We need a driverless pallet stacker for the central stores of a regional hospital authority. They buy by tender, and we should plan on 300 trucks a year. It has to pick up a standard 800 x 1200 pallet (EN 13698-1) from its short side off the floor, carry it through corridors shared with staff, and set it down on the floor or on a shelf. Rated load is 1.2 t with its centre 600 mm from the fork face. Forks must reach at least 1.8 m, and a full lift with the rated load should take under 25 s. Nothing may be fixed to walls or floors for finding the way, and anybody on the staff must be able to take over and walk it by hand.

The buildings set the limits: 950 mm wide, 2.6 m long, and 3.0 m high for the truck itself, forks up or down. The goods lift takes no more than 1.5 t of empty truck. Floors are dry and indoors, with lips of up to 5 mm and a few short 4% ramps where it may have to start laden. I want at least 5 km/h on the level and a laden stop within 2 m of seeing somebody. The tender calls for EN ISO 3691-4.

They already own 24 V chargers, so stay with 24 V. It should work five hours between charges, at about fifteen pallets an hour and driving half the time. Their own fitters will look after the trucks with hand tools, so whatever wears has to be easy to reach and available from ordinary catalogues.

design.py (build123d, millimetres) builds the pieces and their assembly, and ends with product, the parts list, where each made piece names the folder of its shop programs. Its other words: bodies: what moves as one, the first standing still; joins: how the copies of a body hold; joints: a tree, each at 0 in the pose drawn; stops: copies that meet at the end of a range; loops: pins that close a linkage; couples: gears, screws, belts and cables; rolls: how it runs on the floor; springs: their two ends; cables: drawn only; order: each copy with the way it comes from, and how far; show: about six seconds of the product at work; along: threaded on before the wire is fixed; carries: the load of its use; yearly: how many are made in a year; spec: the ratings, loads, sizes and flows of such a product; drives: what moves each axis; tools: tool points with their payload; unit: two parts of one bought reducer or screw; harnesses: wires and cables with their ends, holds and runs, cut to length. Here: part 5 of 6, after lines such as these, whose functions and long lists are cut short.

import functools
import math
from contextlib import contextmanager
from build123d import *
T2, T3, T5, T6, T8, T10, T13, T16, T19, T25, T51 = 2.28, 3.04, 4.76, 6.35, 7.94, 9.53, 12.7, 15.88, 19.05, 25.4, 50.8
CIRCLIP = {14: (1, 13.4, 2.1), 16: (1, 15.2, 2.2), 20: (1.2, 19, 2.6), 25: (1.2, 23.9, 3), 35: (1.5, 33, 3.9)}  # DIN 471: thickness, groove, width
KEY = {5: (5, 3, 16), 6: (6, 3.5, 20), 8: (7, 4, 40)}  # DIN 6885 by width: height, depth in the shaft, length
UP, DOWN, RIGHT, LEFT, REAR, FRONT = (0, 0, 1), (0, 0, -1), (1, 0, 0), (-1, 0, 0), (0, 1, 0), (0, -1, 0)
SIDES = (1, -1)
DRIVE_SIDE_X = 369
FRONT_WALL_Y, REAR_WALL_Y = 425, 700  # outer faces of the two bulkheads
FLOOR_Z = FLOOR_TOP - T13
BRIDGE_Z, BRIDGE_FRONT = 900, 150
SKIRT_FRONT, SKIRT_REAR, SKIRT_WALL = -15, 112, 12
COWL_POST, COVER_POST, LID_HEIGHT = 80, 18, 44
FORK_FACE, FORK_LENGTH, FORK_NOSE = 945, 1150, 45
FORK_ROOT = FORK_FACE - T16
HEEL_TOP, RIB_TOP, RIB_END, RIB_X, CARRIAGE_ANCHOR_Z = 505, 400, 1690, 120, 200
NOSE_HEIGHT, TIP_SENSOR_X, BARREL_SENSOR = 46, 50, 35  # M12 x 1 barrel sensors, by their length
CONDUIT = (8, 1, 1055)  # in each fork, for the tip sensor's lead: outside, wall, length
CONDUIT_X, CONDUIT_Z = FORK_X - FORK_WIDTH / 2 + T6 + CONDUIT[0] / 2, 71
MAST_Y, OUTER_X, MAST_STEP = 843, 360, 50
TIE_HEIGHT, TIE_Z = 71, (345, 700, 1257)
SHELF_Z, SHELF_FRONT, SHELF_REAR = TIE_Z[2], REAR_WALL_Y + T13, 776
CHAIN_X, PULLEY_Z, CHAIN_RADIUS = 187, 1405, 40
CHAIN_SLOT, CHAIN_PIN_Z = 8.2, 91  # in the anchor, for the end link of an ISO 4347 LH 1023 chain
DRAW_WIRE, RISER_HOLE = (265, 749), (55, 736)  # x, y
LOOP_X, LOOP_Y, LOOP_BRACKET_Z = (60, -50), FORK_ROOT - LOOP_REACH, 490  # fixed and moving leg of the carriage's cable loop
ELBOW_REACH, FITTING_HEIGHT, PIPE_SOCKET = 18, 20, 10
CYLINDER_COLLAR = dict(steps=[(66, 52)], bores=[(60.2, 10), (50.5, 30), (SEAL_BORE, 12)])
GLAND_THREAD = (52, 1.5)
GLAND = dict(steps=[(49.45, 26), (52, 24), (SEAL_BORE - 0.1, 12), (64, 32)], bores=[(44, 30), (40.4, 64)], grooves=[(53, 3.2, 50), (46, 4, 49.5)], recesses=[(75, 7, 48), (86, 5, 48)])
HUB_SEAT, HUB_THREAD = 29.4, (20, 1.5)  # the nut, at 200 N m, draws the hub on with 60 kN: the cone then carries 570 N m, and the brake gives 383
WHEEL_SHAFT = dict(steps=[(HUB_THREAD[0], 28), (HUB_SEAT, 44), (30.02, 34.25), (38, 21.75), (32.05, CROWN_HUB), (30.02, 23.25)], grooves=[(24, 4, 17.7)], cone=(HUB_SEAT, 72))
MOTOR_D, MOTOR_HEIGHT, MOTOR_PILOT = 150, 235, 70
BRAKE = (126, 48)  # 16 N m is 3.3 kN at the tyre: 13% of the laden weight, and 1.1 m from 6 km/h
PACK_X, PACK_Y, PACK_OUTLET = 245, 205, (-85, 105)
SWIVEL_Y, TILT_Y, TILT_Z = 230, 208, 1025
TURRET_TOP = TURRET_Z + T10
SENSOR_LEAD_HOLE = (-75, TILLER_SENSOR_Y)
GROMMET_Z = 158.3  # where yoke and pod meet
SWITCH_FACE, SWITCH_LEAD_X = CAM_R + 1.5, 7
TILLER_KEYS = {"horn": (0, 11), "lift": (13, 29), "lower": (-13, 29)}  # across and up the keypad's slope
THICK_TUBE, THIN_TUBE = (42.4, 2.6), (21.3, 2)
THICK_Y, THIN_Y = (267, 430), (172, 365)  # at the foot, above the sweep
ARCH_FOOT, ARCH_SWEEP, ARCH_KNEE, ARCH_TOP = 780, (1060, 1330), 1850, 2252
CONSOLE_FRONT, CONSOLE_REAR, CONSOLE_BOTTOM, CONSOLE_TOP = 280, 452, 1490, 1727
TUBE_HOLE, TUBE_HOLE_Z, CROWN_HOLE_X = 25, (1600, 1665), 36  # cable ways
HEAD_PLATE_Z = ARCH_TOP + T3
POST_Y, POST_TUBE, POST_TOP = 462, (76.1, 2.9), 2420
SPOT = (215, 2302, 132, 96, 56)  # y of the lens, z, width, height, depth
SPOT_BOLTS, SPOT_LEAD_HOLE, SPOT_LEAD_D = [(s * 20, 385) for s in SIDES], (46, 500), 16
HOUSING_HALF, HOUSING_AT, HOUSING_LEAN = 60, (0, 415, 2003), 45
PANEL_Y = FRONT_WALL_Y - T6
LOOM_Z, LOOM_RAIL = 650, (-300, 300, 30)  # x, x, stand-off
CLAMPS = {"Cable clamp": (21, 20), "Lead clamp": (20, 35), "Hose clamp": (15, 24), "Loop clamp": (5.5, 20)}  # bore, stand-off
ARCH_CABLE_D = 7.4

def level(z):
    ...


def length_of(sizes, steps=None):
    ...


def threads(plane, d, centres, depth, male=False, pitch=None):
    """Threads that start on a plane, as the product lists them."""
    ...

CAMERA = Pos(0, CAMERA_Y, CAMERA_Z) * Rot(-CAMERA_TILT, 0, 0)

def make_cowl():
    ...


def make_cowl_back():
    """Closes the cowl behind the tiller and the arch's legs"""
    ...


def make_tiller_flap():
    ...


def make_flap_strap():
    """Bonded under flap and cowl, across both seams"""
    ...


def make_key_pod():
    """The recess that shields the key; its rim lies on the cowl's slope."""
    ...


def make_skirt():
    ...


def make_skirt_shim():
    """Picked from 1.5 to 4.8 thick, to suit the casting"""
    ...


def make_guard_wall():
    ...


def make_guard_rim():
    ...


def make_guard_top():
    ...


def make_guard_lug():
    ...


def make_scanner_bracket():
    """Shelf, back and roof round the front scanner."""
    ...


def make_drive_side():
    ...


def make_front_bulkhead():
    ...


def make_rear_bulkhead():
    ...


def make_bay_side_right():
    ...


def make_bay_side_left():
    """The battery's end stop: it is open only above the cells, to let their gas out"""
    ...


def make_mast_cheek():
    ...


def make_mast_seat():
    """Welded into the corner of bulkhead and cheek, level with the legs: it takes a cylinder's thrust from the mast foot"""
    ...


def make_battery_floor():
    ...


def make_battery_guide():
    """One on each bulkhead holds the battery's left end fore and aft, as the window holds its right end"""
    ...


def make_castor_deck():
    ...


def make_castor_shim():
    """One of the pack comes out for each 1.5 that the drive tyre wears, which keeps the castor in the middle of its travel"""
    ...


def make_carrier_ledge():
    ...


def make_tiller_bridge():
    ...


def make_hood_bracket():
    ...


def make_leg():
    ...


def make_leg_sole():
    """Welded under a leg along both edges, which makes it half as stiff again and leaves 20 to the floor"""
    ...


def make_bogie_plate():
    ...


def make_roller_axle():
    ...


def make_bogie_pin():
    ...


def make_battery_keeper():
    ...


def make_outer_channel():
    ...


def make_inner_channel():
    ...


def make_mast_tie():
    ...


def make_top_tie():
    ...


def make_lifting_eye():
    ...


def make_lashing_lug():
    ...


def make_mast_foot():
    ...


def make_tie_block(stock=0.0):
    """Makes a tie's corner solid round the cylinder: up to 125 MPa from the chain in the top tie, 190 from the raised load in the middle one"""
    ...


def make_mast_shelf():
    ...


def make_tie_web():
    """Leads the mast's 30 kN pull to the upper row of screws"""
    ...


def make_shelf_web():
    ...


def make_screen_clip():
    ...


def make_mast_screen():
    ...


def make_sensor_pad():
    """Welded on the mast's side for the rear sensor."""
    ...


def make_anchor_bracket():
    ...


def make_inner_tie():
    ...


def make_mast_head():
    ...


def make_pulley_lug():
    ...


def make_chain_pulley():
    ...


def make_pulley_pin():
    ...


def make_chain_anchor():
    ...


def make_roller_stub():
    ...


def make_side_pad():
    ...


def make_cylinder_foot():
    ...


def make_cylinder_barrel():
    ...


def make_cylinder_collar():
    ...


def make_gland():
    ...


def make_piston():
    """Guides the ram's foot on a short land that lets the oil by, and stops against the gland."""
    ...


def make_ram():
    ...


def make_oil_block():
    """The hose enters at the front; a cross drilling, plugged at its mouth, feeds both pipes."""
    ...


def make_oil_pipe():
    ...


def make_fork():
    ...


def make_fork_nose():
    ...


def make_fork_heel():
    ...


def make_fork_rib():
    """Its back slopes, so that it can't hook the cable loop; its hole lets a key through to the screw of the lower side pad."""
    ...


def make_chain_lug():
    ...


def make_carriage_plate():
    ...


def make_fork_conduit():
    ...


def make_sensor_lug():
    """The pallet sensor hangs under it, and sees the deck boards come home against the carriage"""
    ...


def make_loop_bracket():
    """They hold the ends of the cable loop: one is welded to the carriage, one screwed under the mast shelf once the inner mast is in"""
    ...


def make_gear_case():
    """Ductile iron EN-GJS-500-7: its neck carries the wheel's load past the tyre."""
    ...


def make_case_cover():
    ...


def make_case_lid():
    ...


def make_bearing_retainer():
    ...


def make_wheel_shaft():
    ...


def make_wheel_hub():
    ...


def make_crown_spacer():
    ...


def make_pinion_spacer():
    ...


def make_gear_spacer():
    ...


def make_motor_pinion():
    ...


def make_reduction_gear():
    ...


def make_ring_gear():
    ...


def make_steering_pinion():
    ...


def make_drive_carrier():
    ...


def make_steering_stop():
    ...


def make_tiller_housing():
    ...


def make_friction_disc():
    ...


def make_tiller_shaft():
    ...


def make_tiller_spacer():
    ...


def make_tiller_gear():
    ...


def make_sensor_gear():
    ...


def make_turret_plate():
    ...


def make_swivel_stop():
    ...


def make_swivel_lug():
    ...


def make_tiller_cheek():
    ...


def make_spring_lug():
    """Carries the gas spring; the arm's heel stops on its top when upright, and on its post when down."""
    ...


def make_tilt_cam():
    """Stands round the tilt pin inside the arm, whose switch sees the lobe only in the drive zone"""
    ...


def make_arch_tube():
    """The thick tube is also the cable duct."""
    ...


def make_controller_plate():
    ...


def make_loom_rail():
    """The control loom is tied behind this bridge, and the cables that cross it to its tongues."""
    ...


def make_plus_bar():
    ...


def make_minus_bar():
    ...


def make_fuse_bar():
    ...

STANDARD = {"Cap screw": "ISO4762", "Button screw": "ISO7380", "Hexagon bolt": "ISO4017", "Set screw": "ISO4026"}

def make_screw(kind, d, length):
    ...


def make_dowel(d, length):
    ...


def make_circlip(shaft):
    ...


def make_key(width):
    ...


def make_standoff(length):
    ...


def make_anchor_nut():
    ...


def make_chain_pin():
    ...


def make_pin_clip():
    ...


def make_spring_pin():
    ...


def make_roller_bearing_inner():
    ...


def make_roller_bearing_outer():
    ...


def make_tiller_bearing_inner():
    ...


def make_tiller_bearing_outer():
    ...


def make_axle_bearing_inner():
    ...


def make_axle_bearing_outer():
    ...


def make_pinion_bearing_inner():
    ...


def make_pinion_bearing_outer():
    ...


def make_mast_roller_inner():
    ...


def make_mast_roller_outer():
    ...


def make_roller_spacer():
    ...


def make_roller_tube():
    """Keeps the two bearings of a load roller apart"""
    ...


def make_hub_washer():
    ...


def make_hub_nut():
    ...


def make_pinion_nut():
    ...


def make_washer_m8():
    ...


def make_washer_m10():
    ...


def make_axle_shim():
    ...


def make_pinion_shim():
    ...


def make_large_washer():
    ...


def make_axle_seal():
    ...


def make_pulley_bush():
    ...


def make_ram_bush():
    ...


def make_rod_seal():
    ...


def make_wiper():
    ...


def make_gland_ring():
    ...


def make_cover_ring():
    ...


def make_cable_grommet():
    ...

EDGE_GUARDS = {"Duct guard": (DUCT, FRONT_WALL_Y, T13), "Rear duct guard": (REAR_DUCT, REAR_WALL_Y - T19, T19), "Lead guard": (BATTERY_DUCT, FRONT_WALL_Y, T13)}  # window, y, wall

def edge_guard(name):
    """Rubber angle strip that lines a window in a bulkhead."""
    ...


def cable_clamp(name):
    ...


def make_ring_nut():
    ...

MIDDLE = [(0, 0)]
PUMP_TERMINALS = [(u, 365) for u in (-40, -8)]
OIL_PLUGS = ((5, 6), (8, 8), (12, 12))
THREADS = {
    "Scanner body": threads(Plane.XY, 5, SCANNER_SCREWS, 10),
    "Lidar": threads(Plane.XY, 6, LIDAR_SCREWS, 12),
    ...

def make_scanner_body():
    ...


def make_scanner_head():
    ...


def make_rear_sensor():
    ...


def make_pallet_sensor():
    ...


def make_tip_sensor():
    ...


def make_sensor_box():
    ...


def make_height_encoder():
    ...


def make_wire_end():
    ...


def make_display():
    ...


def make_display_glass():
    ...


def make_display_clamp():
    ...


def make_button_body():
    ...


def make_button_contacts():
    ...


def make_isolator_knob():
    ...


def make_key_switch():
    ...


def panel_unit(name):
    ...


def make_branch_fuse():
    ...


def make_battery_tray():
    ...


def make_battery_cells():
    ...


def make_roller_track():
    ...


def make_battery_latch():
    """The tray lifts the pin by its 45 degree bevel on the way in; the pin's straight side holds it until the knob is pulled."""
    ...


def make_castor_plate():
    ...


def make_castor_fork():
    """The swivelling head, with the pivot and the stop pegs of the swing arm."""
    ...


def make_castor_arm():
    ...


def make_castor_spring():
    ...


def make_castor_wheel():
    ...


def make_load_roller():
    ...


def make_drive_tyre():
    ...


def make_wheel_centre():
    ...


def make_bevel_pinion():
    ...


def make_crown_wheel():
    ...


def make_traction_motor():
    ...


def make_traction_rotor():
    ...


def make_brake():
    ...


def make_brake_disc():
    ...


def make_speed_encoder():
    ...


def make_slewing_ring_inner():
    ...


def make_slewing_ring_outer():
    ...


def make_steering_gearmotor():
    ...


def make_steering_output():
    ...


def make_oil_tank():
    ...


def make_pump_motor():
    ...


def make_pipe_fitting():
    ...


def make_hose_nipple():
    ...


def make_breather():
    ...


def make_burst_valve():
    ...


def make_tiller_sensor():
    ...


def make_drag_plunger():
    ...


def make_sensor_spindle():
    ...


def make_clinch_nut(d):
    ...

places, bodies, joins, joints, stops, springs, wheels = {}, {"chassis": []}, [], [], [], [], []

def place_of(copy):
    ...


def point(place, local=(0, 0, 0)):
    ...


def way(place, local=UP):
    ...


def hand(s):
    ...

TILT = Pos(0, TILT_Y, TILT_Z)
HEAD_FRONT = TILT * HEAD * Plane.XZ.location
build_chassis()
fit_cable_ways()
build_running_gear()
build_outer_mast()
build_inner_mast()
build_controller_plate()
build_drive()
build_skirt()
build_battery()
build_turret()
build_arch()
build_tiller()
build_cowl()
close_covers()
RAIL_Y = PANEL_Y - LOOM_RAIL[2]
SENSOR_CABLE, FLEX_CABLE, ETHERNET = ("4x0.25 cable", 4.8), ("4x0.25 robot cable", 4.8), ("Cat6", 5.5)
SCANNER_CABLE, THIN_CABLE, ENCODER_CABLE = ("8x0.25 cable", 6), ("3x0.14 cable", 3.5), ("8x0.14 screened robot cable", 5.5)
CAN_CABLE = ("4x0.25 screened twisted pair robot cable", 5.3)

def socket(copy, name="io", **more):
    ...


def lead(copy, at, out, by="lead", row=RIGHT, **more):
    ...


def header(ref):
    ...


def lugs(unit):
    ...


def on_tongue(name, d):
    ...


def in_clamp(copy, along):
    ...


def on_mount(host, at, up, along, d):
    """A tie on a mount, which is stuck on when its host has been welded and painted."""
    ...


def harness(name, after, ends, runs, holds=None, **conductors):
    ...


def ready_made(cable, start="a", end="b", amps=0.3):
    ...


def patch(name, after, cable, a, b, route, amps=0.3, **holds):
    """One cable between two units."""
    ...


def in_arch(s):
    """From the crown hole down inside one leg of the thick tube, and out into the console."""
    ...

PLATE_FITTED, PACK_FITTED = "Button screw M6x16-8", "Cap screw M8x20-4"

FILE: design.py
def wire_power():
    def heavy(net, a, b, size, amps):
        return [net, a, b, f"{size} mm2 {'red' if '+' in net else 'black'} silicone", amps]

    harness(
        "Battery", "Battery tray-1", {"plug": socket("Battery cells-1", "plug"), **lugs("Fuse box")},
        [["plug", 470, (130, 615, 860), (270, 590, 860), (305, 490, 865), "clamp", 220, (310, 350, 810), "fork"], ["fork", 140, "lug1"], ["fork", 140, "lug2"]],
        {"clamp": in_clamp("Lead clamp-1", FRONT), "fork": {"at": (316, 350, 680), "along": DOWN}},
        wires=[heavy("B+", "plug.1", "lug1.1", 35, 130), heavy("B-", "plug.2", "lug2.1", 35, 130)],
    )
    harness(
        "Traction motor", PACK_FITTED, {"motor": lead("Traction motor-1", (0, -MOTOR_D / 2, MOTOR_HEIGHT), UP, pitch=11), **lugs("Traction controller")},
        [["motor", 550, (0, 140, 700), (-20, 265, 800), "rail"], *[["rail", length, f"lug{n}"] for n, length in enumerate((132, 125, 132), 1)]],
        {"rail": in_clamp("Cable clamp-1", UP)},
        wires=[heavy(phase, f"motor.{n}", f"lug{n}.1", 35, 75) for n, phase in enumerate("UVW", 1)],
    )
    harness(
        "Pump motor", PACK_FITTED, {"motor": lead("Pump motor-1", (-24, 68, PUMP_TERMINALS[0][1]), REAR, pitch=32), **lugs("Pump controller")},
        [["motor", 170, "rail"], ["rail", 140, "lug1"], ["rail", 132, "lug2"]],
        {"rail": on_tongue("pump", 18)},
        wires=[heavy("PUMP+", "motor.1", "lug1.1", 35, 120), heavy("PUMP-", "motor.2", "lug2.1", 35, 120)],
    )
    outlet, inlet = lead("Pump motor-1", (*PACK_OUTLET, 195), DOWN, "fitting"), lead("Hose nipple-1", (0, 0, FITTING_HEIGHT), UP, "fitting")
    patch("Lift hose", PACK_FITTED, ("hydraulic hose DN8, 350 bar", 15), outlet, inlet, [510, (165, 315, 370), (158, 345, 235), "floor", 290], 0, floor=in_clamp("Hose clamp-1", REAR))


def wire_control_loom():
    units = {"safety": "Safety controller", "drive": "Traction controller", "pump": "Pump controller", "main": "Main contactor", "fuse": "Fuse box", "steer": "Steering controller", "dc": "Converter", "branch": "Distributor", "horn": "Horn"}
    ends = {end: socket(f"{unit}-1", "loom") for end, unit in units.items()} | {"bus": socket("Steering controller-1", "bus"), "valve": socket("Pump motor-1", "valve", after=PACK_FITTED), "latch": socket("Battery latch-1", after="@battery keeper")}
    ends |= {"stop": lead("Button contacts-3", (0, 0, -44), DOWN, "ferrule", pitch=7, after="@cowl"), "key": lead("Key switch-1", (0, 0, -36), DOWN, "ferrule", pitch=10, after="@cowl")}
    runs = [
        ["safety", 100, "t1"], ["t1", 107, "t2", 117, "t3", 45, "t4", 143, "t5"], ["t1", 110, "bus"], ["steer", 135, "t2"], ["t2", 125, "drive"], ["dc", 100, "t3"],
        ["t4", 100, "pump"], ["t4", 100, "branch"], ["t4", 178, "horn"], ["t5", 120, "main"], ["t5", 165, (270, 398, 615), "fuse"], {"via": ["t5", 240, (240, 385, 700), (260, 325, 725), "valve"], "cover": "sleeve"},
        {"via": ["t2", 380, (-100, 400, 740), (-105, 385, 850), "bridge"], "cover": "sleeve"}, ["bridge", 150, (-165, 215, 875), "stop"], ["bridge", 155, (-135, 180, 880), "key"],
        {"via": ["t5", 170, "plate", 175, (270, 415, 845), (268, 448, 862), "latch"], "cover": "sleeve"},
    ]
    links = [  # size, amps, and each wire as net, colour and the pins that it joins
        (2.5, 13, "STEER red fuse.1 steer.1, B- black fuse.2 steer.2"),
        (1.25, 8, "CTRL red fuse.3 key.1, KEY violet key.2 dc.1, B- black fuse.4 dc.2"),
        (1.25, 7, "VIN orange dc.3 safety.1, GND blue dc.4 safety.2"),
        (1.25, 2.5, "GND>B- black dc.8 fuse.5"),
        (1.25, 0.6, "VIN orange dc.5 branch.1, GND blue dc.6 branch.2"),
        (1, 1, "KEY violet dc.7 pump.1 drive.1"),
        (0.5, 0.1, "LATCH_A brown safety.20 latch.1, LATCH_B black latch.4 safety.21"),
        (0.5, 0.1, "MIRROR_A white safety.7 main.3, MIRROR_B grey safety.8 main.4, ENABLE_A pink safety.11 bus.3, ENABLE_B brown safety.12 bus.4"),
        (0.5, 0.1, "STOP_C1 white safety.13 stop.1, STOP_C2 brown stop.2 safety.14, STOP_D1 grey safety.15 stop.3, STOP_D2 pink stop.4 safety.16, INTERLOCK orange safety.18 drive.4"),
        (0.75, 0.1, "PRESSURE+ brown pump.4 valve.3, PRESSURE- blue pump.6 valve.4"),
        (0.75, 1, "COIL+ red safety.5 main.1, COIL- black safety.6 main.2, HORN+ red safety.9 horn.1, HORN- black safety.10 horn.2, VALVE+ red safety.17 valve.1, VALVE- black pump.5 valve.2"),
    ]
    wires = [[net, a, b, f"{size} mm2 {colour}", amps] for size, amps, listed in links for net, colour, *pins in map(str.split, listed.split(", ")) for a, b in zip(pins, pins[1:])]
    ties = {f"t{n}": {"tie": "Loom rail-1", "at": (x, RAIL_Y + 8.5, LOOM_Z), "along": RIGHT} for n, x in enumerate((-220, -115, 0, 45, 185), 1)}
    ties["bridge"] = on_mount("Tiller bridge-1", (-110, 245, BRIDGE_Z), DOWN, FRONT, 8)
    ties["plate"] = on_mount("Controller plate-1", (270, PANEL_Y, 765), FRONT, UP, 5)
    hops = [("safety", (3, 4, 19), "bus", (1, 2, 7)), ("bus", (5, 6, 8), "drive", (2, 3, 7)), ("drive", (5, 6, 8), "pump", (2, 3, 9)), ("pump", (7, 8, 10), "branch", (3, 4, 5))]
    pair = (("CANH", "yellow"), ("CANL", "green"), ("SCREEN", "grey"))
    bus = [{"kind": "2x0.34 screened twisted pair cable", "from": a, "to": b, "cores": [[net, str(m), str(n), colour, 0.1] for (net, colour), m, n in zip(pair, out, into)]} for a, out, b, into in hops]
    harness("Control loom", PLATE_FITTED, ends, runs, ties, wires=wires, cables=bus)


def wire_drive():
    ends = {"coil": lead("Brake-1", (-38, 22, BRAKE[1]), UP), "drive": socket("Traction controller-1", "brake"), "safety": socket("Safety controller-1", "brake")}
    runs = [{"via": ["coil", 345, (-70, 305, 750), "rail"], "cover": "sleeve"}, ["rail", 75, "drive"], ["rail", 240, (-115, 345, 590), (-150, 300, 530), "safety"]]
    wires = [["BRAKE+", "safety.1", "coil.1", "0.5 mm2 red flex", 1.3], ["BRAKE-", "drive.1", "coil.2", "0.5 mm2 black flex", 1.3]]
    harness("Brake", PACK_FITTED, ends, runs, {"rail": on_tongue("brake", 5)}, wires=wires)
    bearing = lead("Traction motor-1", (60, 35, MOTOR_HEIGHT), UP)
    patch("Motor sensor", PACK_FITTED, FLEX_CABLE, bearing, socket("Traction controller-1", "sensor"), [380, (45, 310, 750), "rail", 75], rail=on_tongue("sensor", 5))
    patch("Speed encoder", PACK_FITTED, ENCODER_CABLE, socket("Speed encoder-1"), socket("Safety controller-1", "speed"), [405, (-90, 290, 790), "rail", 62.5], rail=on_tongue("encoder", 6))
    patch("Steering motor", PACK_FITTED, ("4x2.5 cable", 10), socket("Steering gearmotor-1", "power"), socket("Steering controller-1", "power"), [205], 13)
    patch("Steering angle", PACK_FITTED, SENSOR_CABLE, socket("Steering gearmotor-1", "angle"), socket("Steering controller-1", "angle"), [215])


def wire_sensors():
    sensors = {"left": "Rear sensor-2", "carriage": "Sensor box-1", "right": "Rear sensor-1", "height": "Height encoder-1"}
    ends = {name: socket("Safety controller-1", name) for name in sensors} | {f"{name} sensor": socket(copy) for name, copy in sensors.items()}
    holds = {
        "wall": on_mount("Front bulkhead-1", (-230, FRONT_WALL_Y, 320), FRONT, DOWN, 13),
        "floor": on_mount("Battery floor-1", (-60, 500, FLOOR_Z), DOWN, REAR, 13),
        **{f"rise{n}": on_mount("Rear bulkhead-1", (55, REAR_WALL_Y, z), REAR, UP, 9) for n, z in enumerate((265, 560, 870), 1)},
        "fixed": in_clamp("Loop clamp-2", DOWN),
        "moving": in_clamp("Loop clamp-1", DOWN),
    }
    runs = [[name, 125 if name == "left" else 102 if name == "carriage" else 110, "wall"] for name in sensors] + [{"via": ["wall", 355, (-180, 395, 245), (-115, 385, 170), (-75, 430, 137), "floor"], "cover": "braid"}]
    runs += [["floor", 725 if s > 0 else 660, (s * 65, 660, 112), (s * 125, 712, 107), (s * 330, 712, 105), (s * 370, 760, 105), (s * 375, 825, 100), f"{hand(s)} sensor"] for s in SIDES]
    runs.append(["floor", 370, (-45, 660, 140), (0, 720, 180), "rise1", 305, (55, 720, 380), "rise2", 318, (*RISER_HOLE, TIE_Z[1]), "rise3", 345, (65, 735, 1080), "height sensor"])
    hanging = [(x, LOOP_Y, z) for x, z in ((LOOP_X[0], 700), (LOOP_X[0], 210), (sum(LOOP_X) / 2, 135), (LOOP_X[1], 210))]
    runs += [["rise3", 480, (LOOP_X[0], 742, 1150), (LOOP_X[0], 790, 1240), "fixed"], ["fixed", 1400, *hanging, "moving"], ["moving", 320, (-30, 875, 475), (0, 915, 400), "carriage sensor"]]
    harness("Mast sensors", PLATE_FITTED, ends, runs, holds, cables=[ready_made({"carriage": ENCODER_CABLE, "height": CAN_CABLE}.get(name, SENSOR_CABLE), name, f"{name} sensor") for name in sensors])
    patch("Pallet sensor", "Tip sensor-2", THIN_CABLE, socket("Pallet sensor-1"), socket("Sensor box-1", "pallet"), [175, (-40, 835, 110), (-8, 885, 85)])
    for n, s in enumerate(SIDES, 1):
        route = [1325, *[(s * CONDUIT_X, FORK_FACE + y, CONDUIT_Z) for y in range(CONDUIT[2] + 10, -20, -43)], (s * 105, FORK_ROOT - 20, 130)]
        patch(f"Fork tip {hand(s)}", "Tip sensor-2", THIN_CABLE, lead(f"Tip sensor-{n}", (0, 0, BARREL_SENSOR), UP), socket("Sensor box-1", hand(s), fitted_in_place=True), route, 0.1)
    skirt, wall = on_mount("Skirt-1", (-140, SKIRT_FRONT + SKIRT_WALL, 160), REAR, LEFT, 6), on_mount("Drive side-2", (-DRIVE_SIDE_X, 250, 270), RIGHT, REAR, 6)
    route = [180, (-45, 35, 125), "skirt", 405, (-300, 70, 210), "wall", 265, (-325, 385, 310)]
    patch("Front scanner", "@skirt", SCANNER_CABLE, socket("Scanner body-1"), socket("Safety controller-1", "front"), route, skirt=skirt, wall=wall)


def wire_controls():
    patch("Display", "@cowl", CAN_CABLE, socket("Display-1"), socket("Distributor-1", "display"), [170, (165, 175, 860), "bridge", 180], bridge=on_mount("Tiller bridge-1", (110, 245, BRIDGE_Z), DOWN, REAR, 5))
    patch("Tiller angle", "Spring pin-1", SENSOR_CABLE, lead("Tiller sensor-1", (-12, 0, 12), LEFT, row=REAR), socket("Steering controller-1", "tiller"), [250, (*SENSOR_LEAD_HOLE, BRIDGE_Z + 4), (-130, 295, 815)])
    route = [735, (15, 255, 800), (0, SWIVEL_Y, 870), (0, SWIVEL_Y, TURRET_TOP), point(TILT, (8, 22, 10)), point(TILT, (10, 10, 160)), point(HEAD_FRONT, (0, 60, 0)), "neck", 172 - GROMMET_Z]
    neck = {"by": "Tiller grommet-1", "at": point(place_of("Tiller grommet-1")), "along": way(HEAD_FRONT, REAR)}
    patch("Tiller", "@tiller pod", CAN_CABLE, socket("Distributor-1", "tiller"), lead("Tiller switches-1", (0, 172, 0), FRONT), route, neck=neck)
    route = [305, point(TILT, (16, -26, 150)), point(HEAD_FRONT, (SWITCH_LEAD_X, 60, 8)), "neck", 170 - GROMMET_Z]
    neck = neck | {"at": point(place_of("Tiller grommet-1"), (SWITCH_LEAD_X, 0, 0))}
    patch("Tilt switch", "@tiller pod", THIN_CABLE, lead("Tilt switch-1", (0, 0, BARREL_SENSOR), UP), lead("Tiller switches-1", (SWITCH_LEAD_X, 172, 0), FRONT, "spring"), route, 0.1, neck=neck)

def wire_console():
    def multicore(name, after, kind, a, b, route, nets, d=None, **holds):
        colours = "red blue yellow green white brown grey pink violet black".split()
        cores = [[net, str(n), str(n), colour, 2 if net in ("VIN", "+24V", "GND") else 0.1] for n, (net, colour) in enumerate(zip(nets.split(), colours), 1)]
        harness(name, after, {"a": a, "b": b}, [["a", *route, "b"]], holds, cables=[{"kind": kind, "from": "a", "to": "b", "cores": cores} | ({"d": d} if d else {})])

    fitted, leg = "Cap screw M3x6-4", THICK_TUBE[0] / 2 - DRIVE_SIDE_X
    up_the_leg = [(-335, 335, 690), *[(leg, y, z) for y, z in zip((THICK_Y[0], *THICK_Y, THICK_Y[1]), (ARCH_FOOT, *ARCH_SWEEP, TUBE_HOLE_Z[0] - 50))], "grip", 350, (-150, 436, 1620)]
    grip = {"by": "Grip grommet-1", "at": point(place_of("Grip grommet-1")), "along": RIGHT}
    multicore("Arch", "@arch", "10x0.34 twisted pair cable", socket("Safety controller-1", "arch"), header("J1") | {"fitted_in_place": True}, [1125, *up_the_leg], "VIN GND CANH CANL STOP_A1 STOP_A3 STOP_B1 STOP_B3 VIN GND", ARCH_CABLE_D, grip=grip)
    multicore("Computer", fitted, "8x0.34 screened twisted pair cable", header("J2"), socket("Computer-1"), [225, (70, 365, 1640)], "+24V GND CANH CANL IN_LEFT IN_RIGHT IN_SPOT GND")
    multicore("Switch supply", fitted, "3x0.34 cable", header("J6"), socket("Network switch-1", "power"), [185, (-115, 375, 1610)], "+24V GND GND")
    for n, (s, ref, first) in enumerate(((1, "J4", 2), (-1, "J3", 1)), 1):
        ends = {"board": header(ref), "stop": lead(f"Button contacts-{n}", (0, 0, -44), DOWN, "ferrule", pitch=7), "lamp": lead(f"Amber lamp-{n}", (0, 0, -32), DOWN, "ferrule", pitch=8)}
        nets = [f"STOP_{channel}{first + k}" for channel in "AB" for k in (0, 1)] + ["+24V", hand(s).upper()]
        wires = [[net, f"board.{k}", pin, f"AWG22 {colour}", 0.1] for k, (net, pin, colour) in enumerate(zip(nets, "stop.1 stop.2 stop.3 stop.4 lamp.1 lamp.2".split(), "white brown grey pink red black".split()), 1)]
        wall = on_mount("Console shell-1", (s * 225, CONSOLE_FRONT + T2, 1530), REAR, (s, 0, 0), 5)
        harness(f"Console {hand(s)}", fitted, ends, [{"via": ["board", 240 if s > 0 else 210, (s * 100, 310, 1535), "wall"], "cover": "sleeve"}, ["wall", 120, "stop"], ["wall", 215, (s * 285, 320, 1610), "lamp"]], {"wall": wall}, wires=wires)
    patch("Screen", fitted, ("8x0.25 cable", 6), socket("Touch screen-1"), socket("Computer-1", "screen"), [395, (-95, 392, 1645), (100, 350, 1675)])
    patch("Network", fitted, ETHERNET, socket("Network switch-1", "net"), socket("Computer-1", "net"), [435, (-100, 410, 1670), (100, 400, 1670)])
    patch("Aerial", fitted, ("coax", 2.8), lead("Aerial-1", (0, 0, -12), DOWN), socket("Network switch-1", "aerial"), [170], 0.1)


def wire_head():
    """Each cable is tied in the sensor housing, so that it doesn't hang on its plug."""

    def tied(s, y, z, along, d):
        return on_mount(f"Housing side-{1 if s > 0 else 2}", (s * (HOUSING_HALF - T2), y, z), (-s, 0, 0), along, d)

    route = [275, (0, POST_Y + 12, HEAD_PLATE_Z), (-35, 515, 2205), "tie", 1060, *in_arch(-1), (-250, 415, 1660)]
    patch("Lidar", "@arch", ETHERNET, socket("Lidar-1"), socket("Network switch-1", "lidar"), route, 0.5, tie=tied(-1, 485, 2155, FRONT, 5.5))
    leg = [(THICK_TUBE[0] / 2 - DRIVE_SIDE_X - 8, y, z) for y, z in ((THICK_Y[1], ARCH_SWEEP[1]), (THICK_Y[0], ARCH_SWEEP[0]), (THICK_Y[0], ARCH_FOOT))]
    route = [225, (0, 500, 2215), (-15, 545, 2170), "tie", 2195, (-40, 440, 2160), *in_arch(-1)[:-1], *leg, (-335, 262, 570)]
    patch("Curtain scanner", "Scanner body-2", SCANNER_CABLE, socket("Scanner body-2"), socket("Safety controller-1", "curtain"), route, tie=tied(-1, 495, 2120, FRONT, 6))
    patch("Camera", "Depth camera-1", ETHERNET, socket("Depth camera-1"), socket("Computer-1", "camera"), [69, "tie", 1005, *in_arch(1)], tie=tied(1, 465, 2165, way(CAMERA, FRONT), 5.5))
    route = [355, (46, 330, SPOT[1] + 42), (46, 450, SPOT[1] + 15), *[(*SPOT_LEAD_HOLE, HEAD_PLATE_Z + z) for z in (22, 0)], "tie", 1300, (40, 465, 2165), *in_arch(1), (100, 425, 1620)]
    cores = [["+24V", "1", "1", "red", 0.5], ["SPOT", "2", "2", "black", 0.5]]
    ends = {"a": lead("Spot lamp-1", (45, SPOT[4], 0), REAR), "b": header("J5")}
    harness("Spot lamp", "Spot lamp-1", ends, [["a", *route, "b"]], {"tie": tied(1, 500, 2200, DOWN, 4.5)}, cables=[{"kind": "2x0.34 cable", "from": "a", "to": "b", "cores": cores}])


wire_power()
wire_control_loom()
wire_drive()
wire_sensors()
wire_controls()
wire_console()
wire_head()

# ---------------------------------------------------------------- parts list

S235, S355, DC01, C45 = "mild steel S235", "structural steel S355", "steel DC01", "steel C45"
RED, BLACK, GRAPHITE = "#d2201c paint", "#1b1b1d paint", "#33332f paint"
RED_PLASTIC, DARK_PLASTIC, GREY_PLASTIC = "#d2201c plastic", "#2f2e2c plastic", "#424443 plastic"
MADE = {
    name: {"folder": name.lower().replace(" ", "_"), "material": material, "finish": finish}
    for material, finish, names in [
        (S355, RED, "Rear bulkhead, Front bulkhead, Leg, Leg sole, Battery floor, Battery guide, Drive side, Mast cheek, Mast seat, Castor deck, Carrier ledge, Tiller bridge, Swivel stop, Bogie plate"),
        (S235, RED, "Bay side right, Bay side left, Hood bracket, Battery keeper"),
        ("ductile iron", RED, "Skirt"),
        (S235, GRAPHITE, "Guard wall, Guard rim, Guard top, Guard lug, Arch tube, Arch rail, Arch foot, Arch side, Crown strip, Head plate, Lidar post, Lidar plate"),
        (DC01, GRAPHITE, "Scanner bracket, Console shell, Console back, Sensor housing, Housing side, Scanner shelf, Spot bracket"),
        (S355, BLACK, "Outer channel, Inner channel, Lifting eye, Lashing lug, Mast foot, Mast tie, Top tie, Mast shelf, Tie web, Tie block, Shelf web, Sensor pad, Anchor bracket, Inner tie, Mast head, Pulley lug, Roller stub, Loop bracket"),
        (S355, BLACK, "Cylinder foot, Cylinder barrel, Cylinder collar, Drive carrier, Steering stop, Case lid, Turret plate, Swivel lug, Tiller shaft, Tiller cheek, Spring lug, Tilt cam"),
        (S355, GRAPHITE, "Fork heel, Fork rib, Chain lug, Carriage plate, Sensor lug"),
        (S235, GRAPHITE, "Fork, Fork nose, Fork conduit"),
        (S235, BLACK, "Screen clip, Grip bar"),
        (S235, "zinc steel", "Oil block, Oil pipe, Loom rail, Bearing retainer, Castor shim, Skirt shim"),
        (C45, "zinc steel", "Roller axle, Bogie pin, Chain pulley, Pulley pin, Tilt pin, Tiller spacer, Case cover, Tiller housing, Gland"),
        (C45, "steel", "Crown spacer, Pinion spacer, Gear spacer"),
        ("alloy steel 42CrMo4", "blackened steel", "Chain anchor, Wheel shaft, Wheel hub, Ring gear, Steering pinion, Motor pinion, Reduction gear"),
        ("hardened shaft steel", "chrome", "Ram"),
        ("cast iron", "cast iron", "Piston"),
        ("ductile iron", BLACK, "Gear case"),
        ("aluminium A356", RED, "Tiller arm"),
        ("aluminium 5052-H32", "aluminium", "Controller plate"),
        ("aluminium 6061-T6", "aluminium", "Yoke post"),
        ("copper", "copper", "Plus bar, Minus bar, Fuse bar"),
        ("phosphor bronze", "bronze", "Side pad"),
        ("acetal (POM)", "white plastic", "Friction disc, Tiller gear, Sensor gear"),
        ("ABS", DARK_PLASTIC, "Hood, Flap strap"),
        ("ABS", GREY_PLASTIC, "Cowl, Cowl back, Tiller flap, Battery lid"),
        ("ABS", RED_PLASTIC, "Side cover right, Side cover left"),
        ("ABS", "#1b1b1d plastic", "Key pod, Visor"),
        ("PA6-GF30", RED_PLASTIC, "Yoke shell"),
        ("PA6-GF30", "#1b1b1d plastic", "Pod shell, Pod back"),
        ("PC", "clear", "Mast screen"),
        ("FR4", "green", "Interface board"),
    ]
    for name in names.split(", ")
}
MADE["Wheel shaft"]["threads"] = threads(Plane.XY, HUB_THREAD[0], MIDDLE, WHEEL_SHAFT["grooves"][0][0], True, HUB_THREAD[1])
MADE["Gland"]["threads"] = threads(level(length_of(GLAND, 1)), GLAND_THREAD[0], MIDDLE, 20, True, GLAND_THREAD[1])
MADE["Cylinder collar"]["threads"] = threads(level(length_of(CYLINDER_COLLAR) - CYLINDER_COLLAR["bores"][2][1]), GLAND_THREAD[0], MIDDLE, -CYLINDER_COLLAR["bores"][1][1], False, GLAND_THREAD[1])

STEEL, ZINC, RUBBER = ("steel", "steel"), ("steel", "zinc steel"), ("rubber NBR", "black rubber")
DARK, ALUMINIUM, TYRE = ("PA6", "black plastic"), ("aluminium", "aluminium"), ("polyurethane 92 Shore A on steel", "#b5512a plastic")
UNITS_BOUGHT = {  # what is ordered: its parts, each with grams, material and finish
    "mast guide roller 35 x 70.7 x 22, sealed, static 40 kN": [("Mast roller inner", 130, *STEEL), ("Mast roller outer", 440, *STEEL)],
    "taper roller bearing 30206": [("Axle bearing inner", 150, *STEEL), ("Axle bearing outer", 80, *STEEL)],
    "taper roller bearing 30204": [("Pinion bearing inner", 80, *STEEL), ("Pinion bearing outer", 45, *STEEL)],
    "four-point ball slewing bearing 165 x 260 x 30, sealed": [("Slewing ring inner", 3000, *STEEL), ("Slewing ring outer", 3700, *STEEL)],
    "spiral bevel reducer set 6:40, lapped pair": [("Bevel pinion", 290, *STEEL), ("Crown wheel", 1470, *STEEL)],
    "traction motor 24 V 1.5 kW AC, 3070 rpm, with sensor bearing and shaft seal": [("Traction motor", 11500, *ALUMINIUM), ("Traction rotor", 5000, *STEEL)],
    "spring-applied brake 16 N m, 24 V 30 W, bore 15": [("Brake", 2400, *ZINC), ("Brake disc", 240, *STEEL)],
    "safety encoder 24 V, 58 mm, hollow shaft 15": [("Speed encoder", 250, *ALUMINIUM)],
    "steering motor 24 V 300 W with planetary gearbox 40:1 and absolute encoder": [("Steering gearmotor", 4200, "aluminium", BLACK), ("Steering output", 500, *STEEL)],
    "hydraulic power unit 24 V 2.2 kW, 8 l/min, 130 bar; filter, relief valve, check valve, proportional lowering valve and pressure sensor built in": [("Pump motor", 14000, "steel", BLACK)],
    "steel oil tank 3.5 l with breather for the power unit, filled": [("Oil tank", 5000, "steel", GRAPHITE)],
    "cutting-ring fitting 10L, M12 x 1.5 taper": [("Pipe fitting", 35, *ZINC)],
    "hose adaptor G 3/8 to M12 x 1.5 taper": [("Hose nipple", 35, *ZINC)],
    "hose-burst valve with cutting-ring elbow 10L, M12 x 1.5 taper": [("Burst valve", 70, *ZINC)],
    "drive wheel 230 x 70, polyurethane on iron": [("Wheel centre", 4600, "cast iron", BLACK), ("Drive tyre", 1000, *TYRE)],
    "load roller 85 x 75 for an axle of 20, polyurethane on steel, with two sealed bearings 6204 and spacer tube": [("Load roller", 950, *TYRE), ("Roller bearing inner", 36, *STEEL), ("Roller bearing outer", 70, *STEEL), ("Roller tube", 79, *STEEL)],
    "spring-loaded swivel castor 150 x 50, polyurethane, 600 kg; two die springs 32 x 76, 172 N/mm": [("Castor plate", 1600, *ZINC), ("Castor fork", 1400, *ZINC), ("Castor arm", 1100, *ZINC), ("Castor spring", 190, "spring steel", RED), ("Castor wheel", 2400, *TYRE)],
    "roller track 34 x 28 x 770, steel rollers 24 at 70, 50 kg each": [("Roller track", 2300, *ZINC)],
    "spring latch M20 x 1.5, keyed pin 12 x 12 with one bevel, no rest position, and a 24 V switch that closes with the pin fully out": [("Battery latch", 170, "steel", "blackened steel")],
    "torque hinge 2 N m, opens 60 degrees": [("Hinge base", 42, "zinc", BLACK), ("Hinge leaf", 75, "zinc", BLACK)],
    "lead-acid traction battery 24 V 270 Ah, 12 cells in a steel tray": [("Battery tray", 40000, "steel", GRAPHITE), ("Battery cells", 210000, "PP", "black plastic")],
    "safety laser scanner 24 V 6 W, 270 degrees": [("Scanner body", 900, "aluminium", "#e6bb20 paint"), ("Scanner head", 300, "PC", "black plastic")],
    "navigation lidar 24 V 10 W, Ethernet": [("Lidar", 1900, "aluminium", BLACK)],
    "depth camera 24 V 5 W, Ethernet": [("Depth camera", 400, "aluminium", BLACK)],
    "rear obstacle sensor 24 V 2 W": [("Rear sensor", 250, *DARK)],
    "photoelectric switch 24 V": [("Pallet sensor", 50, *DARK)],
    "photoelectric obstacle switch M12 x 1, 24 V, with lead": [("Tip sensor", 25, "brass", "chrome")],
    "inductive switch M12 x 1, 24 V, range 4, with lead": [("Tilt switch", 25, "brass", "chrome")],
    "sensor distributor 24 V, three M8 to one M12": [("Sensor box", 80, *DARK)],
    "absolute draw-wire encoder 24 V, 1250 mm, CAN with terminator": [("Height encoder", 500, "aluminium", GRAPHITE)],
    "end fitting M6 for a 1 mm wire": [("Wire end", 9, "brass", "brass")],
    "blue LED spot lamp 24 V 10 W": [("Spot lamp", 550, "aluminium", BLACK), ("Spot lens", 60, "PC", "#4f7dff plastic")],
    "amber LED indicator lamp 24 V 2 W, 22 mm": [("Amber lamp", 45, "PC", "#f0801a plastic")],
    "touch screen 7 inch, 24 V 6 W": [("Touch screen", 600, "ABS", "#9fb2dc plastic"), ("Screen glass", 70, "glass", "#78bf98 plastic")],
    "truck display 24 V 1 W, CAN": [("Display", 140, *DARK), ("Display glass", 15, "PC", "#6d8f2c plastic")],
    "push-on panel frame 96 x 56": [("Display clamp", 12, *DARK)],
    "emergency stop button 22 mm, 2 NC, 10 A": [("Button body", 14, *DARK), ("Stop head", 14, "PA6", RED_PLASTIC), ("Isolator knob", 30, "PA6", RED_PLASTIC), ("Button contacts", 28, "PA6", "grey plastic")],
    "emergency stop backing disc 90 mm": [("Stop disc", 8, "PVC", "#e6bb20 plastic")],
    "key switch 22 mm, 24 V 10 A": [("Key switch", 60, "zinc", "chrome")],
    "cable tie mount 28 x 28, self-adhesive": [("Tie mount", 2, *DARK)],
    **{f"cable and hose clamp {bore} mm, rubber-lined, brass insert M5": [(name, 7, *DARK)] for name, (bore, _) in CLAMPS.items()},
    **{f"self-adhesive rubber edge strip, for a window {x1 - x0} x {z1 - z0}": [(name, round((x1 - x0 + z1 - z0) * (wall + 7) / 200), *RUBBER)] for name, ((x0, x1, z0, z1), _, wall) in EDGE_GUARDS.items()},
    "ring nut M22 x 1.5": [("Ring nut", 4, *DARK)],
    "tiller switch module 24 V, CAN, brass inserts: throttle, belly switch, keypad for lift, lower and horn, input for the tilt switch": [("Tiller switches", 260, *DARK), ("Tiller keypad", 70, "PA6", GREY_PLASTIC), *[(f"{name.title()} button", 2, "PA6", "grey plastic") for name in TILLER_KEYS], ("Throttle paddle", 40, "PA6", RED_PLASTIC), ("Belly button", 50, "PA6", RED_PLASTIC)],
    "two-channel Hall angle sensor 5 V, zero taught after fitting, bush M12, cross-drilled shaft 6": [("Tiller sensor", 25, *DARK), ("Sensor spindle", 10, *STEEL)],
    "gas spring with eyes 8/18, stroke 50, length 185, 600 N, extension damped over the whole stroke to 30 mm/s": [("Gas spring tube", 85, "steel", BLACK), ("Gas spring rod", 40, "steel", "chrome")],
    "spring plunger M10 x 22 with flat pin, heavy spring, set to 80 N": [("Drag plunger", 10, "steel", "blackened steel")],
    **{f"sealing plug M{d} x {length}, hexagon socket, precoated thread": [(f"Oil plug M{d}x{length}", round(d * d * length / 230, 1), *ZINC)] for d, length in OIL_PLUGS},
    **{f"self-clinching nut M{d}, knurled": [(f"Clinch nut M{d}", grams, *ZINC)] for d, grams in ((4, 0.7), (5, 0.8), (6, 2.7))},
    "shoulder screw 6 x 6.5, M5": [("Spring screw", 5, *STEEL)],
    "safety controller 24 V 6 W, two channels, safe outputs of 2 A, sensor supplies limited to 1 A each, two CAN ports": [("Safety controller", 600, "PC", "#e6bb20 plastic")],
    "AC motor controller 24 V 200 A, CAN": [("Traction controller", 1500, "aluminium", BLACK)],
    "pump motor controller 24 V 200 A, CAN": [("Pump controller", 1400, "aluminium", BLACK)],
    "steering controller 24 V 40 A, CAN, two-channel safe torque off": [("Steering controller", 550, "aluminium", BLACK)],
    "contactor 24 V 200 A with mirror contact": [("Main contactor", 650, *DARK)],
    "fuse box 24 V: 160 A main, 20 A steering, 10 A controls": [("Fuse box", 450, *DARK)],
    "isolated converter 24 V to 24 V 200 W": [("Converter", 500, *ALUMINIUM)],
    "CAN distributor 24 V with 120 ohm terminator, two M8 outlets, each behind a mini blade fuse holder": [("Distributor", 200, *DARK)],
    "mini blade fuse 2 A, 32 V": [("Branch fuse", 0.6, "PA6", "grey plastic")],
    "horn 24 V 12 W": [("Horn", 200, *DARK)],
    "fanless navigation computer 24 V 30 W": [("Computer", 1400, *ALUMINIUM)],
    "Ethernet switch with radio and SMA socket, 24 V 5 W, feeds 24 V to its ports": [("Network switch", 450, *ALUMINIUM)],
    "puck aerial 2.4 and 5 GHz, 80 x 15, stud M12 x 1, with coax lead": [("Aerial", 70, "ABS", "black plastic")],
    "panel nut M12 x 1": [("Aerial nut", 4, "brass", "chrome")],
    "shaft seal DIN 3760 30 x 47 x 7": [("Axle seal", 14, *RUBBER)],
    "gearbox breather M8 x 1 with splash baffle, opens at 0.1 bar": [("Breather", 10, *ZINC)],
    "strain-relief grommet 24 mm for cables 5.3 and 3.5": [("Tiller grommet", 8, *RUBBER)],
    f"strain-relief grommet 25 mm for cable {ARCH_CABLE_D}": [("Grip grommet", 3, *RUBBER)],
    "push-in tube end grommet 37 x 32": [("Tube bush", 4, *RUBBER)],
    "push-in cable grommet 16 x 13": [("Lamp grommet", 2, *RUBBER)],
    "push-in cable grommet 25 x 22": [("Cable grommet", 1, *RUBBER)],
    "rod wiper 40 x 48 x 4.5": [("Wiper", 3, *RUBBER)],
    "rod seal 40 x 48 x 6.3": [("Rod seal", 5, *RUBBER)],
    "wrapped composite bush 25 x 28 x 30": [("Pulley bush", 29, "bronze", "bronze")],
    "wrapped composite bush 40 x 44 x 30": [("Ram bush", 59, "bronze", "bronze")],
    "wrapped composite bush 16 x 18 x 15": [("Tilt bush", 6, "bronze", "bronze")],
    "leaf chain connecting pin LH 1023": [("Chain pin", 8, *STEEL)],
    "retaining clip DIN 6799 size 5": [("Pin clip", 0.2, "spring steel", "blackened steel")],
    "slotted spring pin ISO 8752 2 x 26": [("Spring pin", 0.4, "spring steel", "blackened steel")],
    "shim ring DIN 988 50 x 62 x 0.5": [("Axle shim", 4, *STEEL)],
    "shim ring DIN 988 37 x 47 x 0.5": [("Pinion shim", 2.5, *STEEL)],
    "support washer DIN 988 20 x 28 x 2": [("Roller spacer", 5, *STEEL)],
    "all-metal lock nut ISO 10513 M20 x 1.5, class 10": [("Hub nut", 60, *ZINC)],
    "slotted lock nut DIN 981 KM4, M20 x 1": [("Pinion nut", 19, *STEEL)],
    "large washer ISO 7093 M6": [("Large washer", 3, "steel", "blackened steel")],
    "press-in standoff M3 x 10, knurled": [("Board standoff", 2, *ZINC)],
    **{f"hexagon standoff M6 x {length}, male-female": [(f"Standoff M6x{length}", round(0.65 * length), *ZINC)] for length in (COWL_POST, COVER_POST)},
    **{f"parallel key DIN 6885 {width} x {height} x {length}": [(f"Key {width}", width - 2, *STEEL)] for width, (height, _, length) in KEY.items()},
    **{f"shaft circlip DIN 471 {d} x {t}, groove {groove} x {t + 0.1:.1f}": [(f"Circlip {d}", round(groove * t * width / 45, 1), "spring steel", "blackened steel")] for d, (t, groove, width) in CIRCLIP.items()},
}
BOUGHT = {
    name: {"bought": ordered, "grams": grams, "material": material, "finish": finish} | ({"threads": THREADS[name]} if THREADS.get(name) else {})
    for ordered, parts in UNITS_BOUGHT.items()
    for name, grams, material, finish in parts
}
BOUGHT |= {f"Tiller bearing {ring}": {"bought": "BEARING 6005"} for ring in ("inner", "outer")}
BOUGHT |= {"Anchor nut": {"bought": "ISO4032 M16"}, "Hub washer": {"bought": "ISO7089 M20"}, "Gland ring": {"bought": "ORING 50x2.4"}, "Cover ring": {"bought": "ORING 124x2.4"}}
BOUGHT |= {f"Washer M{d}": {"bought": f"ISO7089 M{d}"} for d in (8, 10, 12)}
BOUGHT |= {name: {"bought": name.replace(kind, standard)} for name in places for kind, standard in (STANDARD | {"Dowel": "ISO2338"}).items() if name.startswith(kind)}
BOUGHT |= {name: BOUGHT[name] | {"finish": "blackened steel"} for name in places if name.startswith("Button screw")}


def lift_chain(x):
    """Leaf chain LH 1023 (33 kN, loaded with 6.5), from the outer mast over the pulley to the carriage; drawn as a round cord"""
    reach = CHAIN_PIN_Z - 24
    over = [["inner mast", (x, MAST_Y - CHAIN_RADIUS * math.cos(a), PULLEY_Z + CHAIN_RADIUS * math.sin(a)), (0, math.sin(a), math.cos(a))] for a in (0, math.pi / 2, math.pi)]
    return {"d": 10, "finish": "blackened steel", "through": [["chassis", (x, MAST_Y - CHAIN_RADIUS, SHELF_Z - T19 + reach), UP], *over, ["carriage", (x, MAST_Y + CHAIN_RADIUS, CARRIAGE_ANCHOR_Z + reach), DOWN]]}


def copies(name, piece):
    return [at * piece for at in places[name]]


if __name__ == "__main__":
    assembly = Compound(
        children=[
            *copies("Rear bulkhead", make_rear_bulkhead()),  # Rear bulkhead
            *copies("Leg", make_leg()),  # Leg
            *copies("Leg sole", make_leg_sole()),  # Leg sole
            *copies("Battery floor", make_battery_floor()),  # Battery floor
            *copies("Front bulkhead", make_front_bulkhead()),  # Front bulkhead
            *copies("Battery guide", make_battery_guide()),  # Battery guide
            *copies("Drive side", make_drive_side()),  # Drive side
            *copies("Bay side right", make_bay_side_right()),  # Bay side right
            *copies("Mast cheek", make_mast_cheek()),  # Mast cheek
            *copies("Mast seat", make_mast_seat()),  # Mast seat
            *copies("Castor deck", make_castor_deck()),  # Castor deck
            *copies("Carrier ledge", make_carrier_ledge()),  # Carrier ledge
            *copies("Bay side left", make_bay_side_left()),  # Bay side left
            *copies("Tiller bridge", make_tiller_bridge()),  # Tiller bridge
            *copies("Swivel stop", make_swivel_stop()),  # Swivel stop
            *copies("Duct guard", edge_guard("Duct guard")),  # Duct guard
            *copies("Rear duct guard", edge_guard("Rear duct guard")),  # Rear duct guard
            *copies("Lead guard", edge_guard("Lead guard")),  # Lead guard
            *copies("Hose clamp", cable_clamp("Hose clamp")),  # Hose clamp
            *copies("Button screw M5x20", make_screw("Button screw", 5, 20)),  # Button screw M5x20
            *copies("Lead clamp", cable_clamp("Lead clamp")),  # Lead clamp
            *copies("Button screw M5x16", make_screw("Button screw", 5, 16)),  # Button screw M5x16
            *copies("Bogie plate", make_bogie_plate()),  # Bogie plate
            *copies("Load roller", make_load_roller()),  # Load roller
            *copies("Roller axle", make_roller_axle()),  # Roller axle
            *copies("Roller bearing inner", make_roller_bearing_inner()),  # Roller bearing inner
            *copies("Roller bearing outer", make_roller_bearing_outer()),  # Roller bearing outer
            *copies("Roller spacer", make_roller_spacer()),  # Roller spacer
            *copies("Roller tube", make_roller_tube()),  # Roller tube
            *copies("Bogie pin", make_bogie_pin()),  # Bogie pin
            *copies("Set screw M6x12", make_screw("Set screw", 6, 12)),  # Set screw M6x12
            *copies("Cap screw M8x30", make_screw("Cap screw", 8, 30)),  # Cap screw M8x30
            *copies("Castor shim", make_castor_shim()),  # Castor shim
            *copies("Castor plate", make_castor_plate()),  # Castor plate
            *copies("Castor fork", make_castor_fork()),  # Castor fork
            *copies("Castor arm", make_castor_arm()),  # Castor arm
            *copies("Castor spring", make_castor_spring()),  # Castor spring
            *copies("Castor wheel", make_castor_wheel()),  # Castor wheel
            *copies("Mast foot", make_mast_foot()),  # Mast foot
            *copies("Outer channel", make_outer_channel()),  # Outer channel
            *copies("Mast tie", make_mast_tie()),  # Mast tie
            *copies("Top tie", make_top_tie()),  # Top tie
            *copies("Tie web", make_tie_web()),  # Tie web
            *copies("Mast shelf", make_mast_shelf()),  # Mast shelf
            *copies("Tie block", make_tie_block()),  # Tie block
            *copies("Shelf web", make_shelf_web()),  # Shelf web
            *copies("Loop bracket", make_loop_bracket()),  # Loop bracket
            *copies("Loop clamp", cable_clamp("Loop clamp")),  # Loop clamp
            *copies("Lifting eye", make_lifting_eye()),  # Lifting eye
            *copies("Lashing lug", make_lashing_lug()),  # Lashing lug
            *copies("Screen clip", make_screen_clip()),  # Screen clip
            *copies("Clinch nut M6", make_clinch_nut(6)),  # Clinch nut M6
            *copies("Sensor pad", make_sensor_pad()),  # Sensor pad
            *copies("Cable grommet", make_cable_grommet()),  # Cable grommet
            *copies("Rear sensor", make_rear_sensor()),  # Rear sensor
            *copies("Button screw M5x10", make_screw("Button screw", 5, 10)),  # Button screw M5x10
            *copies("Height encoder", make_height_encoder()),  # Height encoder
            *copies("Button screw M6x16", make_screw("Button screw", 6, 16)),  # Button screw M6x16
            *copies("Pallet sensor", make_pallet_sensor()),  # Pallet sensor
            *copies("Oil block", make_oil_block()),  # Oil block
            *copies("Oil plug M8x8", make_screw("Oil plug", 8, 8)),  # Oil plug M8x8
            *copies("Pipe fitting", make_pipe_fitting()),  # Pipe fitting
            *copies("Hose nipple", make_hose_nipple()),  # Hose nipple
            *copies("Cap screw M6x25", make_screw("Cap screw", 6, 25)),  # Cap screw M6x25
            *copies("Cylinder foot", make_cylinder_foot()),  # Cylinder foot
            *copies("Cylinder barrel", make_cylinder_barrel()),  # Cylinder barrel
            *copies("Cylinder collar", make_cylinder_collar()),  # Cylinder collar
            *copies("Ram", make_ram()),  # Ram
            *copies("Piston", make_piston()),  # Piston
            *copies("Cap screw M12x35", make_screw("Cap screw", 12, 35)),  # Cap screw M12x35
            *copies("Gland", make_gland()),  # Gland
            *copies("Ram bush", make_ram_bush()),  # Ram bush
            *copies("Rod seal", make_rod_seal()),  # Rod seal
            *copies("Wiper", make_wiper()),  # Wiper
            *copies("Gland ring", make_gland_ring()),  # Gland ring
            *copies("Oil plug M5x6", make_screw("Oil plug", 5, 6)),  # Oil plug M5x6
            *copies("Washer M10", make_washer_m10()),  # Washer M10
            *copies("Cap screw M10x30", make_screw("Cap screw", 10, 30)),  # Cap screw M10x30
            *copies("Cap screw M5x25", make_screw("Cap screw", 5, 25)),  # Cap screw M5x25
            *copies("Burst valve", make_burst_valve()),  # Burst valve
            *copies("Oil pipe", make_oil_pipe()),  # Oil pipe
            *copies("Cap screw M16x30", make_screw("Cap screw", 16, 30)),  # Cap screw M16x30
            *copies("Mast head", make_mast_head()),  # Mast head
            *copies("Pulley lug", make_pulley_lug()),  # Pulley lug
            *copies("Inner channel", make_inner_channel()),  # Inner channel
            *copies("Inner tie", make_inner_tie()),  # Inner tie
            *copies("Roller stub", make_roller_stub()),  # Roller stub
            *copies("Mast roller inner", make_mast_roller_inner()),  # Mast roller inner
            *copies("Mast roller outer", make_mast_roller_outer()),  # Mast roller outer
            *copies("Circlip 35", make_circlip(35)),  # Circlip 35
            *copies("Side pad", make_side_pad()),  # Side pad
            *copies("Set screw M10x30", make_screw("Set screw", 10, 30)),  # Set screw M10x30
            *copies("Chain pulley", make_chain_pulley()),  # Chain pulley
            *copies("Pulley bush", make_pulley_bush()),  # Pulley bush
            *copies("Pulley pin", make_pulley_pin()),  # Pulley pin
            *copies("Circlip 25", make_circlip(25)),  # Circlip 25
            *copies("Carriage plate", make_carriage_plate()),  # Carriage plate
            *copies("Fork", make_fork()),  # Fork
            *copies("Fork nose", make_fork_nose()),  # Fork nose
            *copies("Fork conduit", make_fork_conduit()),  # Fork conduit
            *copies("Tip sensor", make_tip_sensor()),  # Tip sensor
            *copies("Fork heel", make_fork_heel()),  # Fork heel
            *copies("Fork rib", make_fork_rib()),  # Fork rib
            *copies("Chain lug", make_chain_lug()),  # Chain lug
            *copies("Sensor lug", make_sensor_lug()),  # Sensor lug
            *copies("Cap screw M4x16", make_screw("Cap screw", 4, 16)),  # Cap screw M4x16
            *copies("Sensor box", make_sensor_box()),  # Sensor box
            *copies("Cap screw M4x35", make_screw("Cap screw", 4, 35)),  # Cap screw M4x35
            *copies("Chain anchor", make_chain_anchor()),  # Chain anchor
            *copies("Anchor nut", make_anchor_nut()),  # Anchor nut
            *copies("Chain pin", make_chain_pin()),  # Chain pin
            *copies("Pin clip", make_pin_clip()),  # Pin clip
            *copies("Cap screw M12x45", make_screw("Cap screw", 12, 45)),  # Cap screw M12x45
            *copies("Wire end", make_wire_end()),  # Wire end
            *copies("Anchor bracket", make_anchor_bracket()),  # Anchor bracket
            *copies("Mast screen", make_mast_screen()),  # Mast screen
            *copies("Large washer", make_large_washer()),  # Large washer
            *copies("Button screw M6x12", make_screw("Button screw", 6, 12)),  # Button screw M6x12
            *copies("Controller plate", make_controller_plate()),  # Controller plate
            *copies("Safety controller", panel_unit("Safety controller")),  # Safety controller
            *copies("Traction controller", panel_unit("Traction controller")),  # Traction controller
            *copies("Pump controller", panel_unit("Pump controller")),  # Pump controller
            *copies("Main contactor", panel_unit("Main contactor")),  # Main contactor
            *copies("Fuse box", panel_unit("Fuse box")),  # Fuse box
            *copies("Steering controller", panel_unit("Steering controller")),  # Steering controller
            *copies("Converter", panel_unit("Converter")),  # Converter
            *copies("Distributor", panel_unit("Distributor")),  # Distributor
            *copies("Branch fuse", make_branch_fuse()),  # Branch fuse
            *copies("Horn", panel_unit("Horn")),  # Horn
            *copies("Loom rail", make_loom_rail()),  # Loom rail
            *copies("Cable clamp", cable_clamp("Cable clamp")),  # Cable clamp
            *copies("Button screw M5x8", make_screw("Button screw", 5, 8)),  # Button screw M5x8
            *copies("Plus bar", make_plus_bar()),  # Plus bar
            *copies("Cap screw M8x16", make_screw("Cap screw", 8, 16)),  # Cap screw M8x16
            *copies("Minus bar", make_minus_bar()),  # Minus bar
            *copies("Fuse bar", make_fuse_bar()),  # Fuse bar
            *copies("Gear case", make_gear_case()),  # Gear case
            *copies("Dowel 10x32", make_dowel(10, 32)),  # Dowel 10x32
            *copies("Axle seal", make_axle_seal()),  # Axle seal
            *copies("Wheel shaft", make_wheel_shaft()),  # Wheel shaft
            *copies("Axle bearing inner", make_axle_bearing_inner()),  # Axle bearing inner
            *copies("Axle bearing outer", make_axle_bearing_outer()),  # Axle bearing outer
            *copies("Key 8", make_key(8)),  # Key 8
            *copies("Crown wheel", make_crown_wheel()),  # Crown wheel
            *copies("Crown spacer", make_crown_spacer()),  # Crown spacer
            *copies("Case cover", make_case_cover()),  # Case cover
            *copies("Cover ring", make_cover_ring()),  # Cover ring
            *copies("Axle shim", make_axle_shim()),  # Axle shim
            *copies("Cap screw M6x20", make_screw("Cap screw", 6, 20)),  # Cap screw M6x20
            *copies("Oil plug M12x12", make_screw("Oil plug", 12, 12)),  # Oil plug M12x12
            *copies("Pinion shim", make_pinion_shim()),  # Pinion shim
            *copies("Bevel pinion", make_bevel_pinion()),  # Bevel pinion
            *copies("Pinion bearing inner", make_pinion_bearing_inner()),  # Pinion bearing inner
            *copies("Pinion bearing outer", make_pinion_bearing_outer()),  # Pinion bearing outer
            *copies("Pinion spacer", make_pinion_spacer()),  # Pinion spacer
            *copies("Key 6", make_key(6)),  # Key 6
            *copies("Bearing retainer", make_bearing_retainer()),  # Bearing retainer
            *copies("Button screw M5x12", make_screw("Button screw", 5, 12)),  # Button screw M5x12
            *copies("Reduction gear", make_reduction_gear()),  # Reduction gear
            *copies("Gear spacer", make_gear_spacer()),  # Gear spacer
            *copies("Pinion nut", make_pinion_nut()),  # Pinion nut
            *copies("Circlip 20", make_circlip(20)),  # Circlip 20
            *copies("Wheel hub", make_wheel_hub()),  # Wheel hub
            *copies("Hub washer", make_hub_washer()),  # Hub washer
            *copies("Hub nut", make_hub_nut()),  # Hub nut
            *copies("Cap screw M10x25", make_screw("Cap screw", 10, 25)),  # Cap screw M10x25
            *copies("Wheel centre", make_wheel_centre()),  # Wheel centre
            *copies("Drive tyre", make_drive_tyre()),  # Drive tyre
            *copies("Traction motor", make_traction_motor()),  # Traction motor
            *copies("Traction rotor", make_traction_rotor()),  # Traction rotor
            *copies("Case lid", make_case_lid()),  # Case lid
            *copies("Cap screw M8x25", make_screw("Cap screw", 8, 25)),  # Cap screw M8x25
            *copies("Key 5", make_key(5)),  # Key 5
            *copies("Motor pinion", make_motor_pinion()),  # Motor pinion
            *copies("Circlip 14", make_circlip(14)),  # Circlip 14
            *copies("Brake disc", make_brake_disc()),  # Brake disc
            *copies("Brake", make_brake()),  # Brake
            *copies("Cap screw M6x60", make_screw("Cap screw", 6, 60)),  # Cap screw M6x60
            *copies("Speed encoder", make_speed_encoder()),  # Speed encoder

            *copies("Button screw M4x8", make_screw("Button screw", 4, 8)),  # Button screw M4x8
            *copies("Breather", make_breather()),  # Breather
            *copies("Ring gear", make_ring_gear()),  # Ring gear
            *copies("Slewing ring inner", make_slewing_ring_inner()),  # Slewing ring inner
            *copies("Slewing ring outer", make_slewing_ring_outer()),  # Slewing ring outer
            *copies("Cap screw M8x90", make_screw("Cap screw", 8, 90)),  # Cap screw M8x90
            *copies("Drive carrier", make_drive_carrier()),  # Drive carrier
            *copies("Steering stop", make_steering_stop()),  # Steering stop
            *copies("Cap screw M10x40", make_screw("Cap screw", 10, 40)),  # Cap screw M10x40
            *copies("Steering gearmotor", make_steering_gearmotor()),  # Steering gearmotor
            *copies("Steering output", make_steering_output()),  # Steering output
            *copies("Steering pinion", make_steering_pinion()),  # Steering pinion
            *copies("Oil tank", make_oil_tank()),  # Oil tank
            *copies("Pump motor", make_pump_motor()),  # Pump motor
            *copies("Cap screw M8x20", make_screw("Cap screw", 8, 20)),  # Cap screw M8x20
            *copies("Skirt", make_skirt()),  # Skirt
            *copies("Skirt shim", make_skirt_shim()),  # Skirt shim
            *copies("Washer M8", make_washer_m8()),  # Washer M8
            *copies("Scanner bracket", make_scanner_bracket()),  # Scanner bracket
            *copies("Scanner body", make_scanner_body()),  # Scanner body
            *copies("Scanner head", make_scanner_head()),  # Scanner head
            *copies("Guard rim", make_guard_rim()),  # Guard rim
            *copies("Guard top", make_guard_top()),  # Guard top
            *copies("Guard lug", make_guard_lug()),  # Guard lug
            *copies("Guard wall", make_guard_wall()),  # Guard wall
            *copies("Battery tray", make_battery_tray()),  # Battery tray
            *copies("Battery cells", make_battery_cells()),  # Battery cells
            *copies("Battery keeper", make_battery_keeper()),  # Battery keeper
            *copies("Roller track", make_roller_track()),  # Roller track
            *copies("Battery latch", make_battery_latch()),  # Battery latch
            *copies("Tiller sensor", make_tiller_sensor()),  # Tiller sensor
            *copies("Sensor spindle", make_sensor_spindle()),  # Sensor spindle
            *copies("Tiller housing", make_tiller_housing()),  # Tiller housing
            *copies("Tiller bearing outer", make_tiller_bearing_outer()),  # Tiller bearing outer
            *copies("Tiller bearing inner", make_tiller_bearing_inner()),  # Tiller bearing inner
            *copies("Friction disc", make_friction_disc()),  # Friction disc
            *copies("Turret plate", make_turret_plate()),  # Turret plate
            *copies("Tiller shaft", make_tiller_shaft()),  # Tiller shaft
            *copies("Spring lug", make_spring_lug()),  # Spring lug
            *copies("Tilt cam", make_tilt_cam()),  # Tilt cam
            *copies("Tiller cheek", make_tiller_cheek()),  # Tiller cheek
            *copies("Swivel lug", make_swivel_lug()),  # Swivel lug
            *copies("Drag plunger", make_drag_plunger()),  # Drag plunger
            *copies("Tiller gear", make_tiller_gear()),  # Tiller gear
            *copies("Tiller spacer", make_tiller_spacer()),  # Tiller spacer
            *copies("Sensor gear", make_sensor_gear()),  # Sensor gear
            *copies("Spring pin", make_spring_pin()),  # Spring pin
            *copies("Hood bracket", make_hood_bracket()),  # Hood bracket
            *copies("Standoff M6x80", make_standoff(80)),  # Standoff M6x80
            *copies("Cowl", make_cowl()),  # Cowl
            *copies("Cowl back", make_cowl_back()),  # Cowl back
            *copies("Flap strap", make_flap_strap()),  # Flap strap
            *copies("Tiller flap", make_tiller_flap()),  # Tiller flap
            *copies("Key pod", make_key_pod()),  # Key pod
            *copies("Key switch", make_key_switch()),  # Key switch
            *copies("Ring nut", make_ring_nut()),  # Ring nut
            *copies("Display", make_display()),  # Display
            *copies("Display glass", make_display_glass()),  # Display glass
            *copies("Display clamp", make_display_clamp()),  # Display clamp
            *copies("Button body", make_button_body()),  # Button body
            *copies("Isolator knob", make_isolator_knob()),  # Isolator knob
            *copies("Button contacts", make_button_contacts()),  # Button contacts
            *copies("Arch tube", make_arch_tube()),  # Arch tube
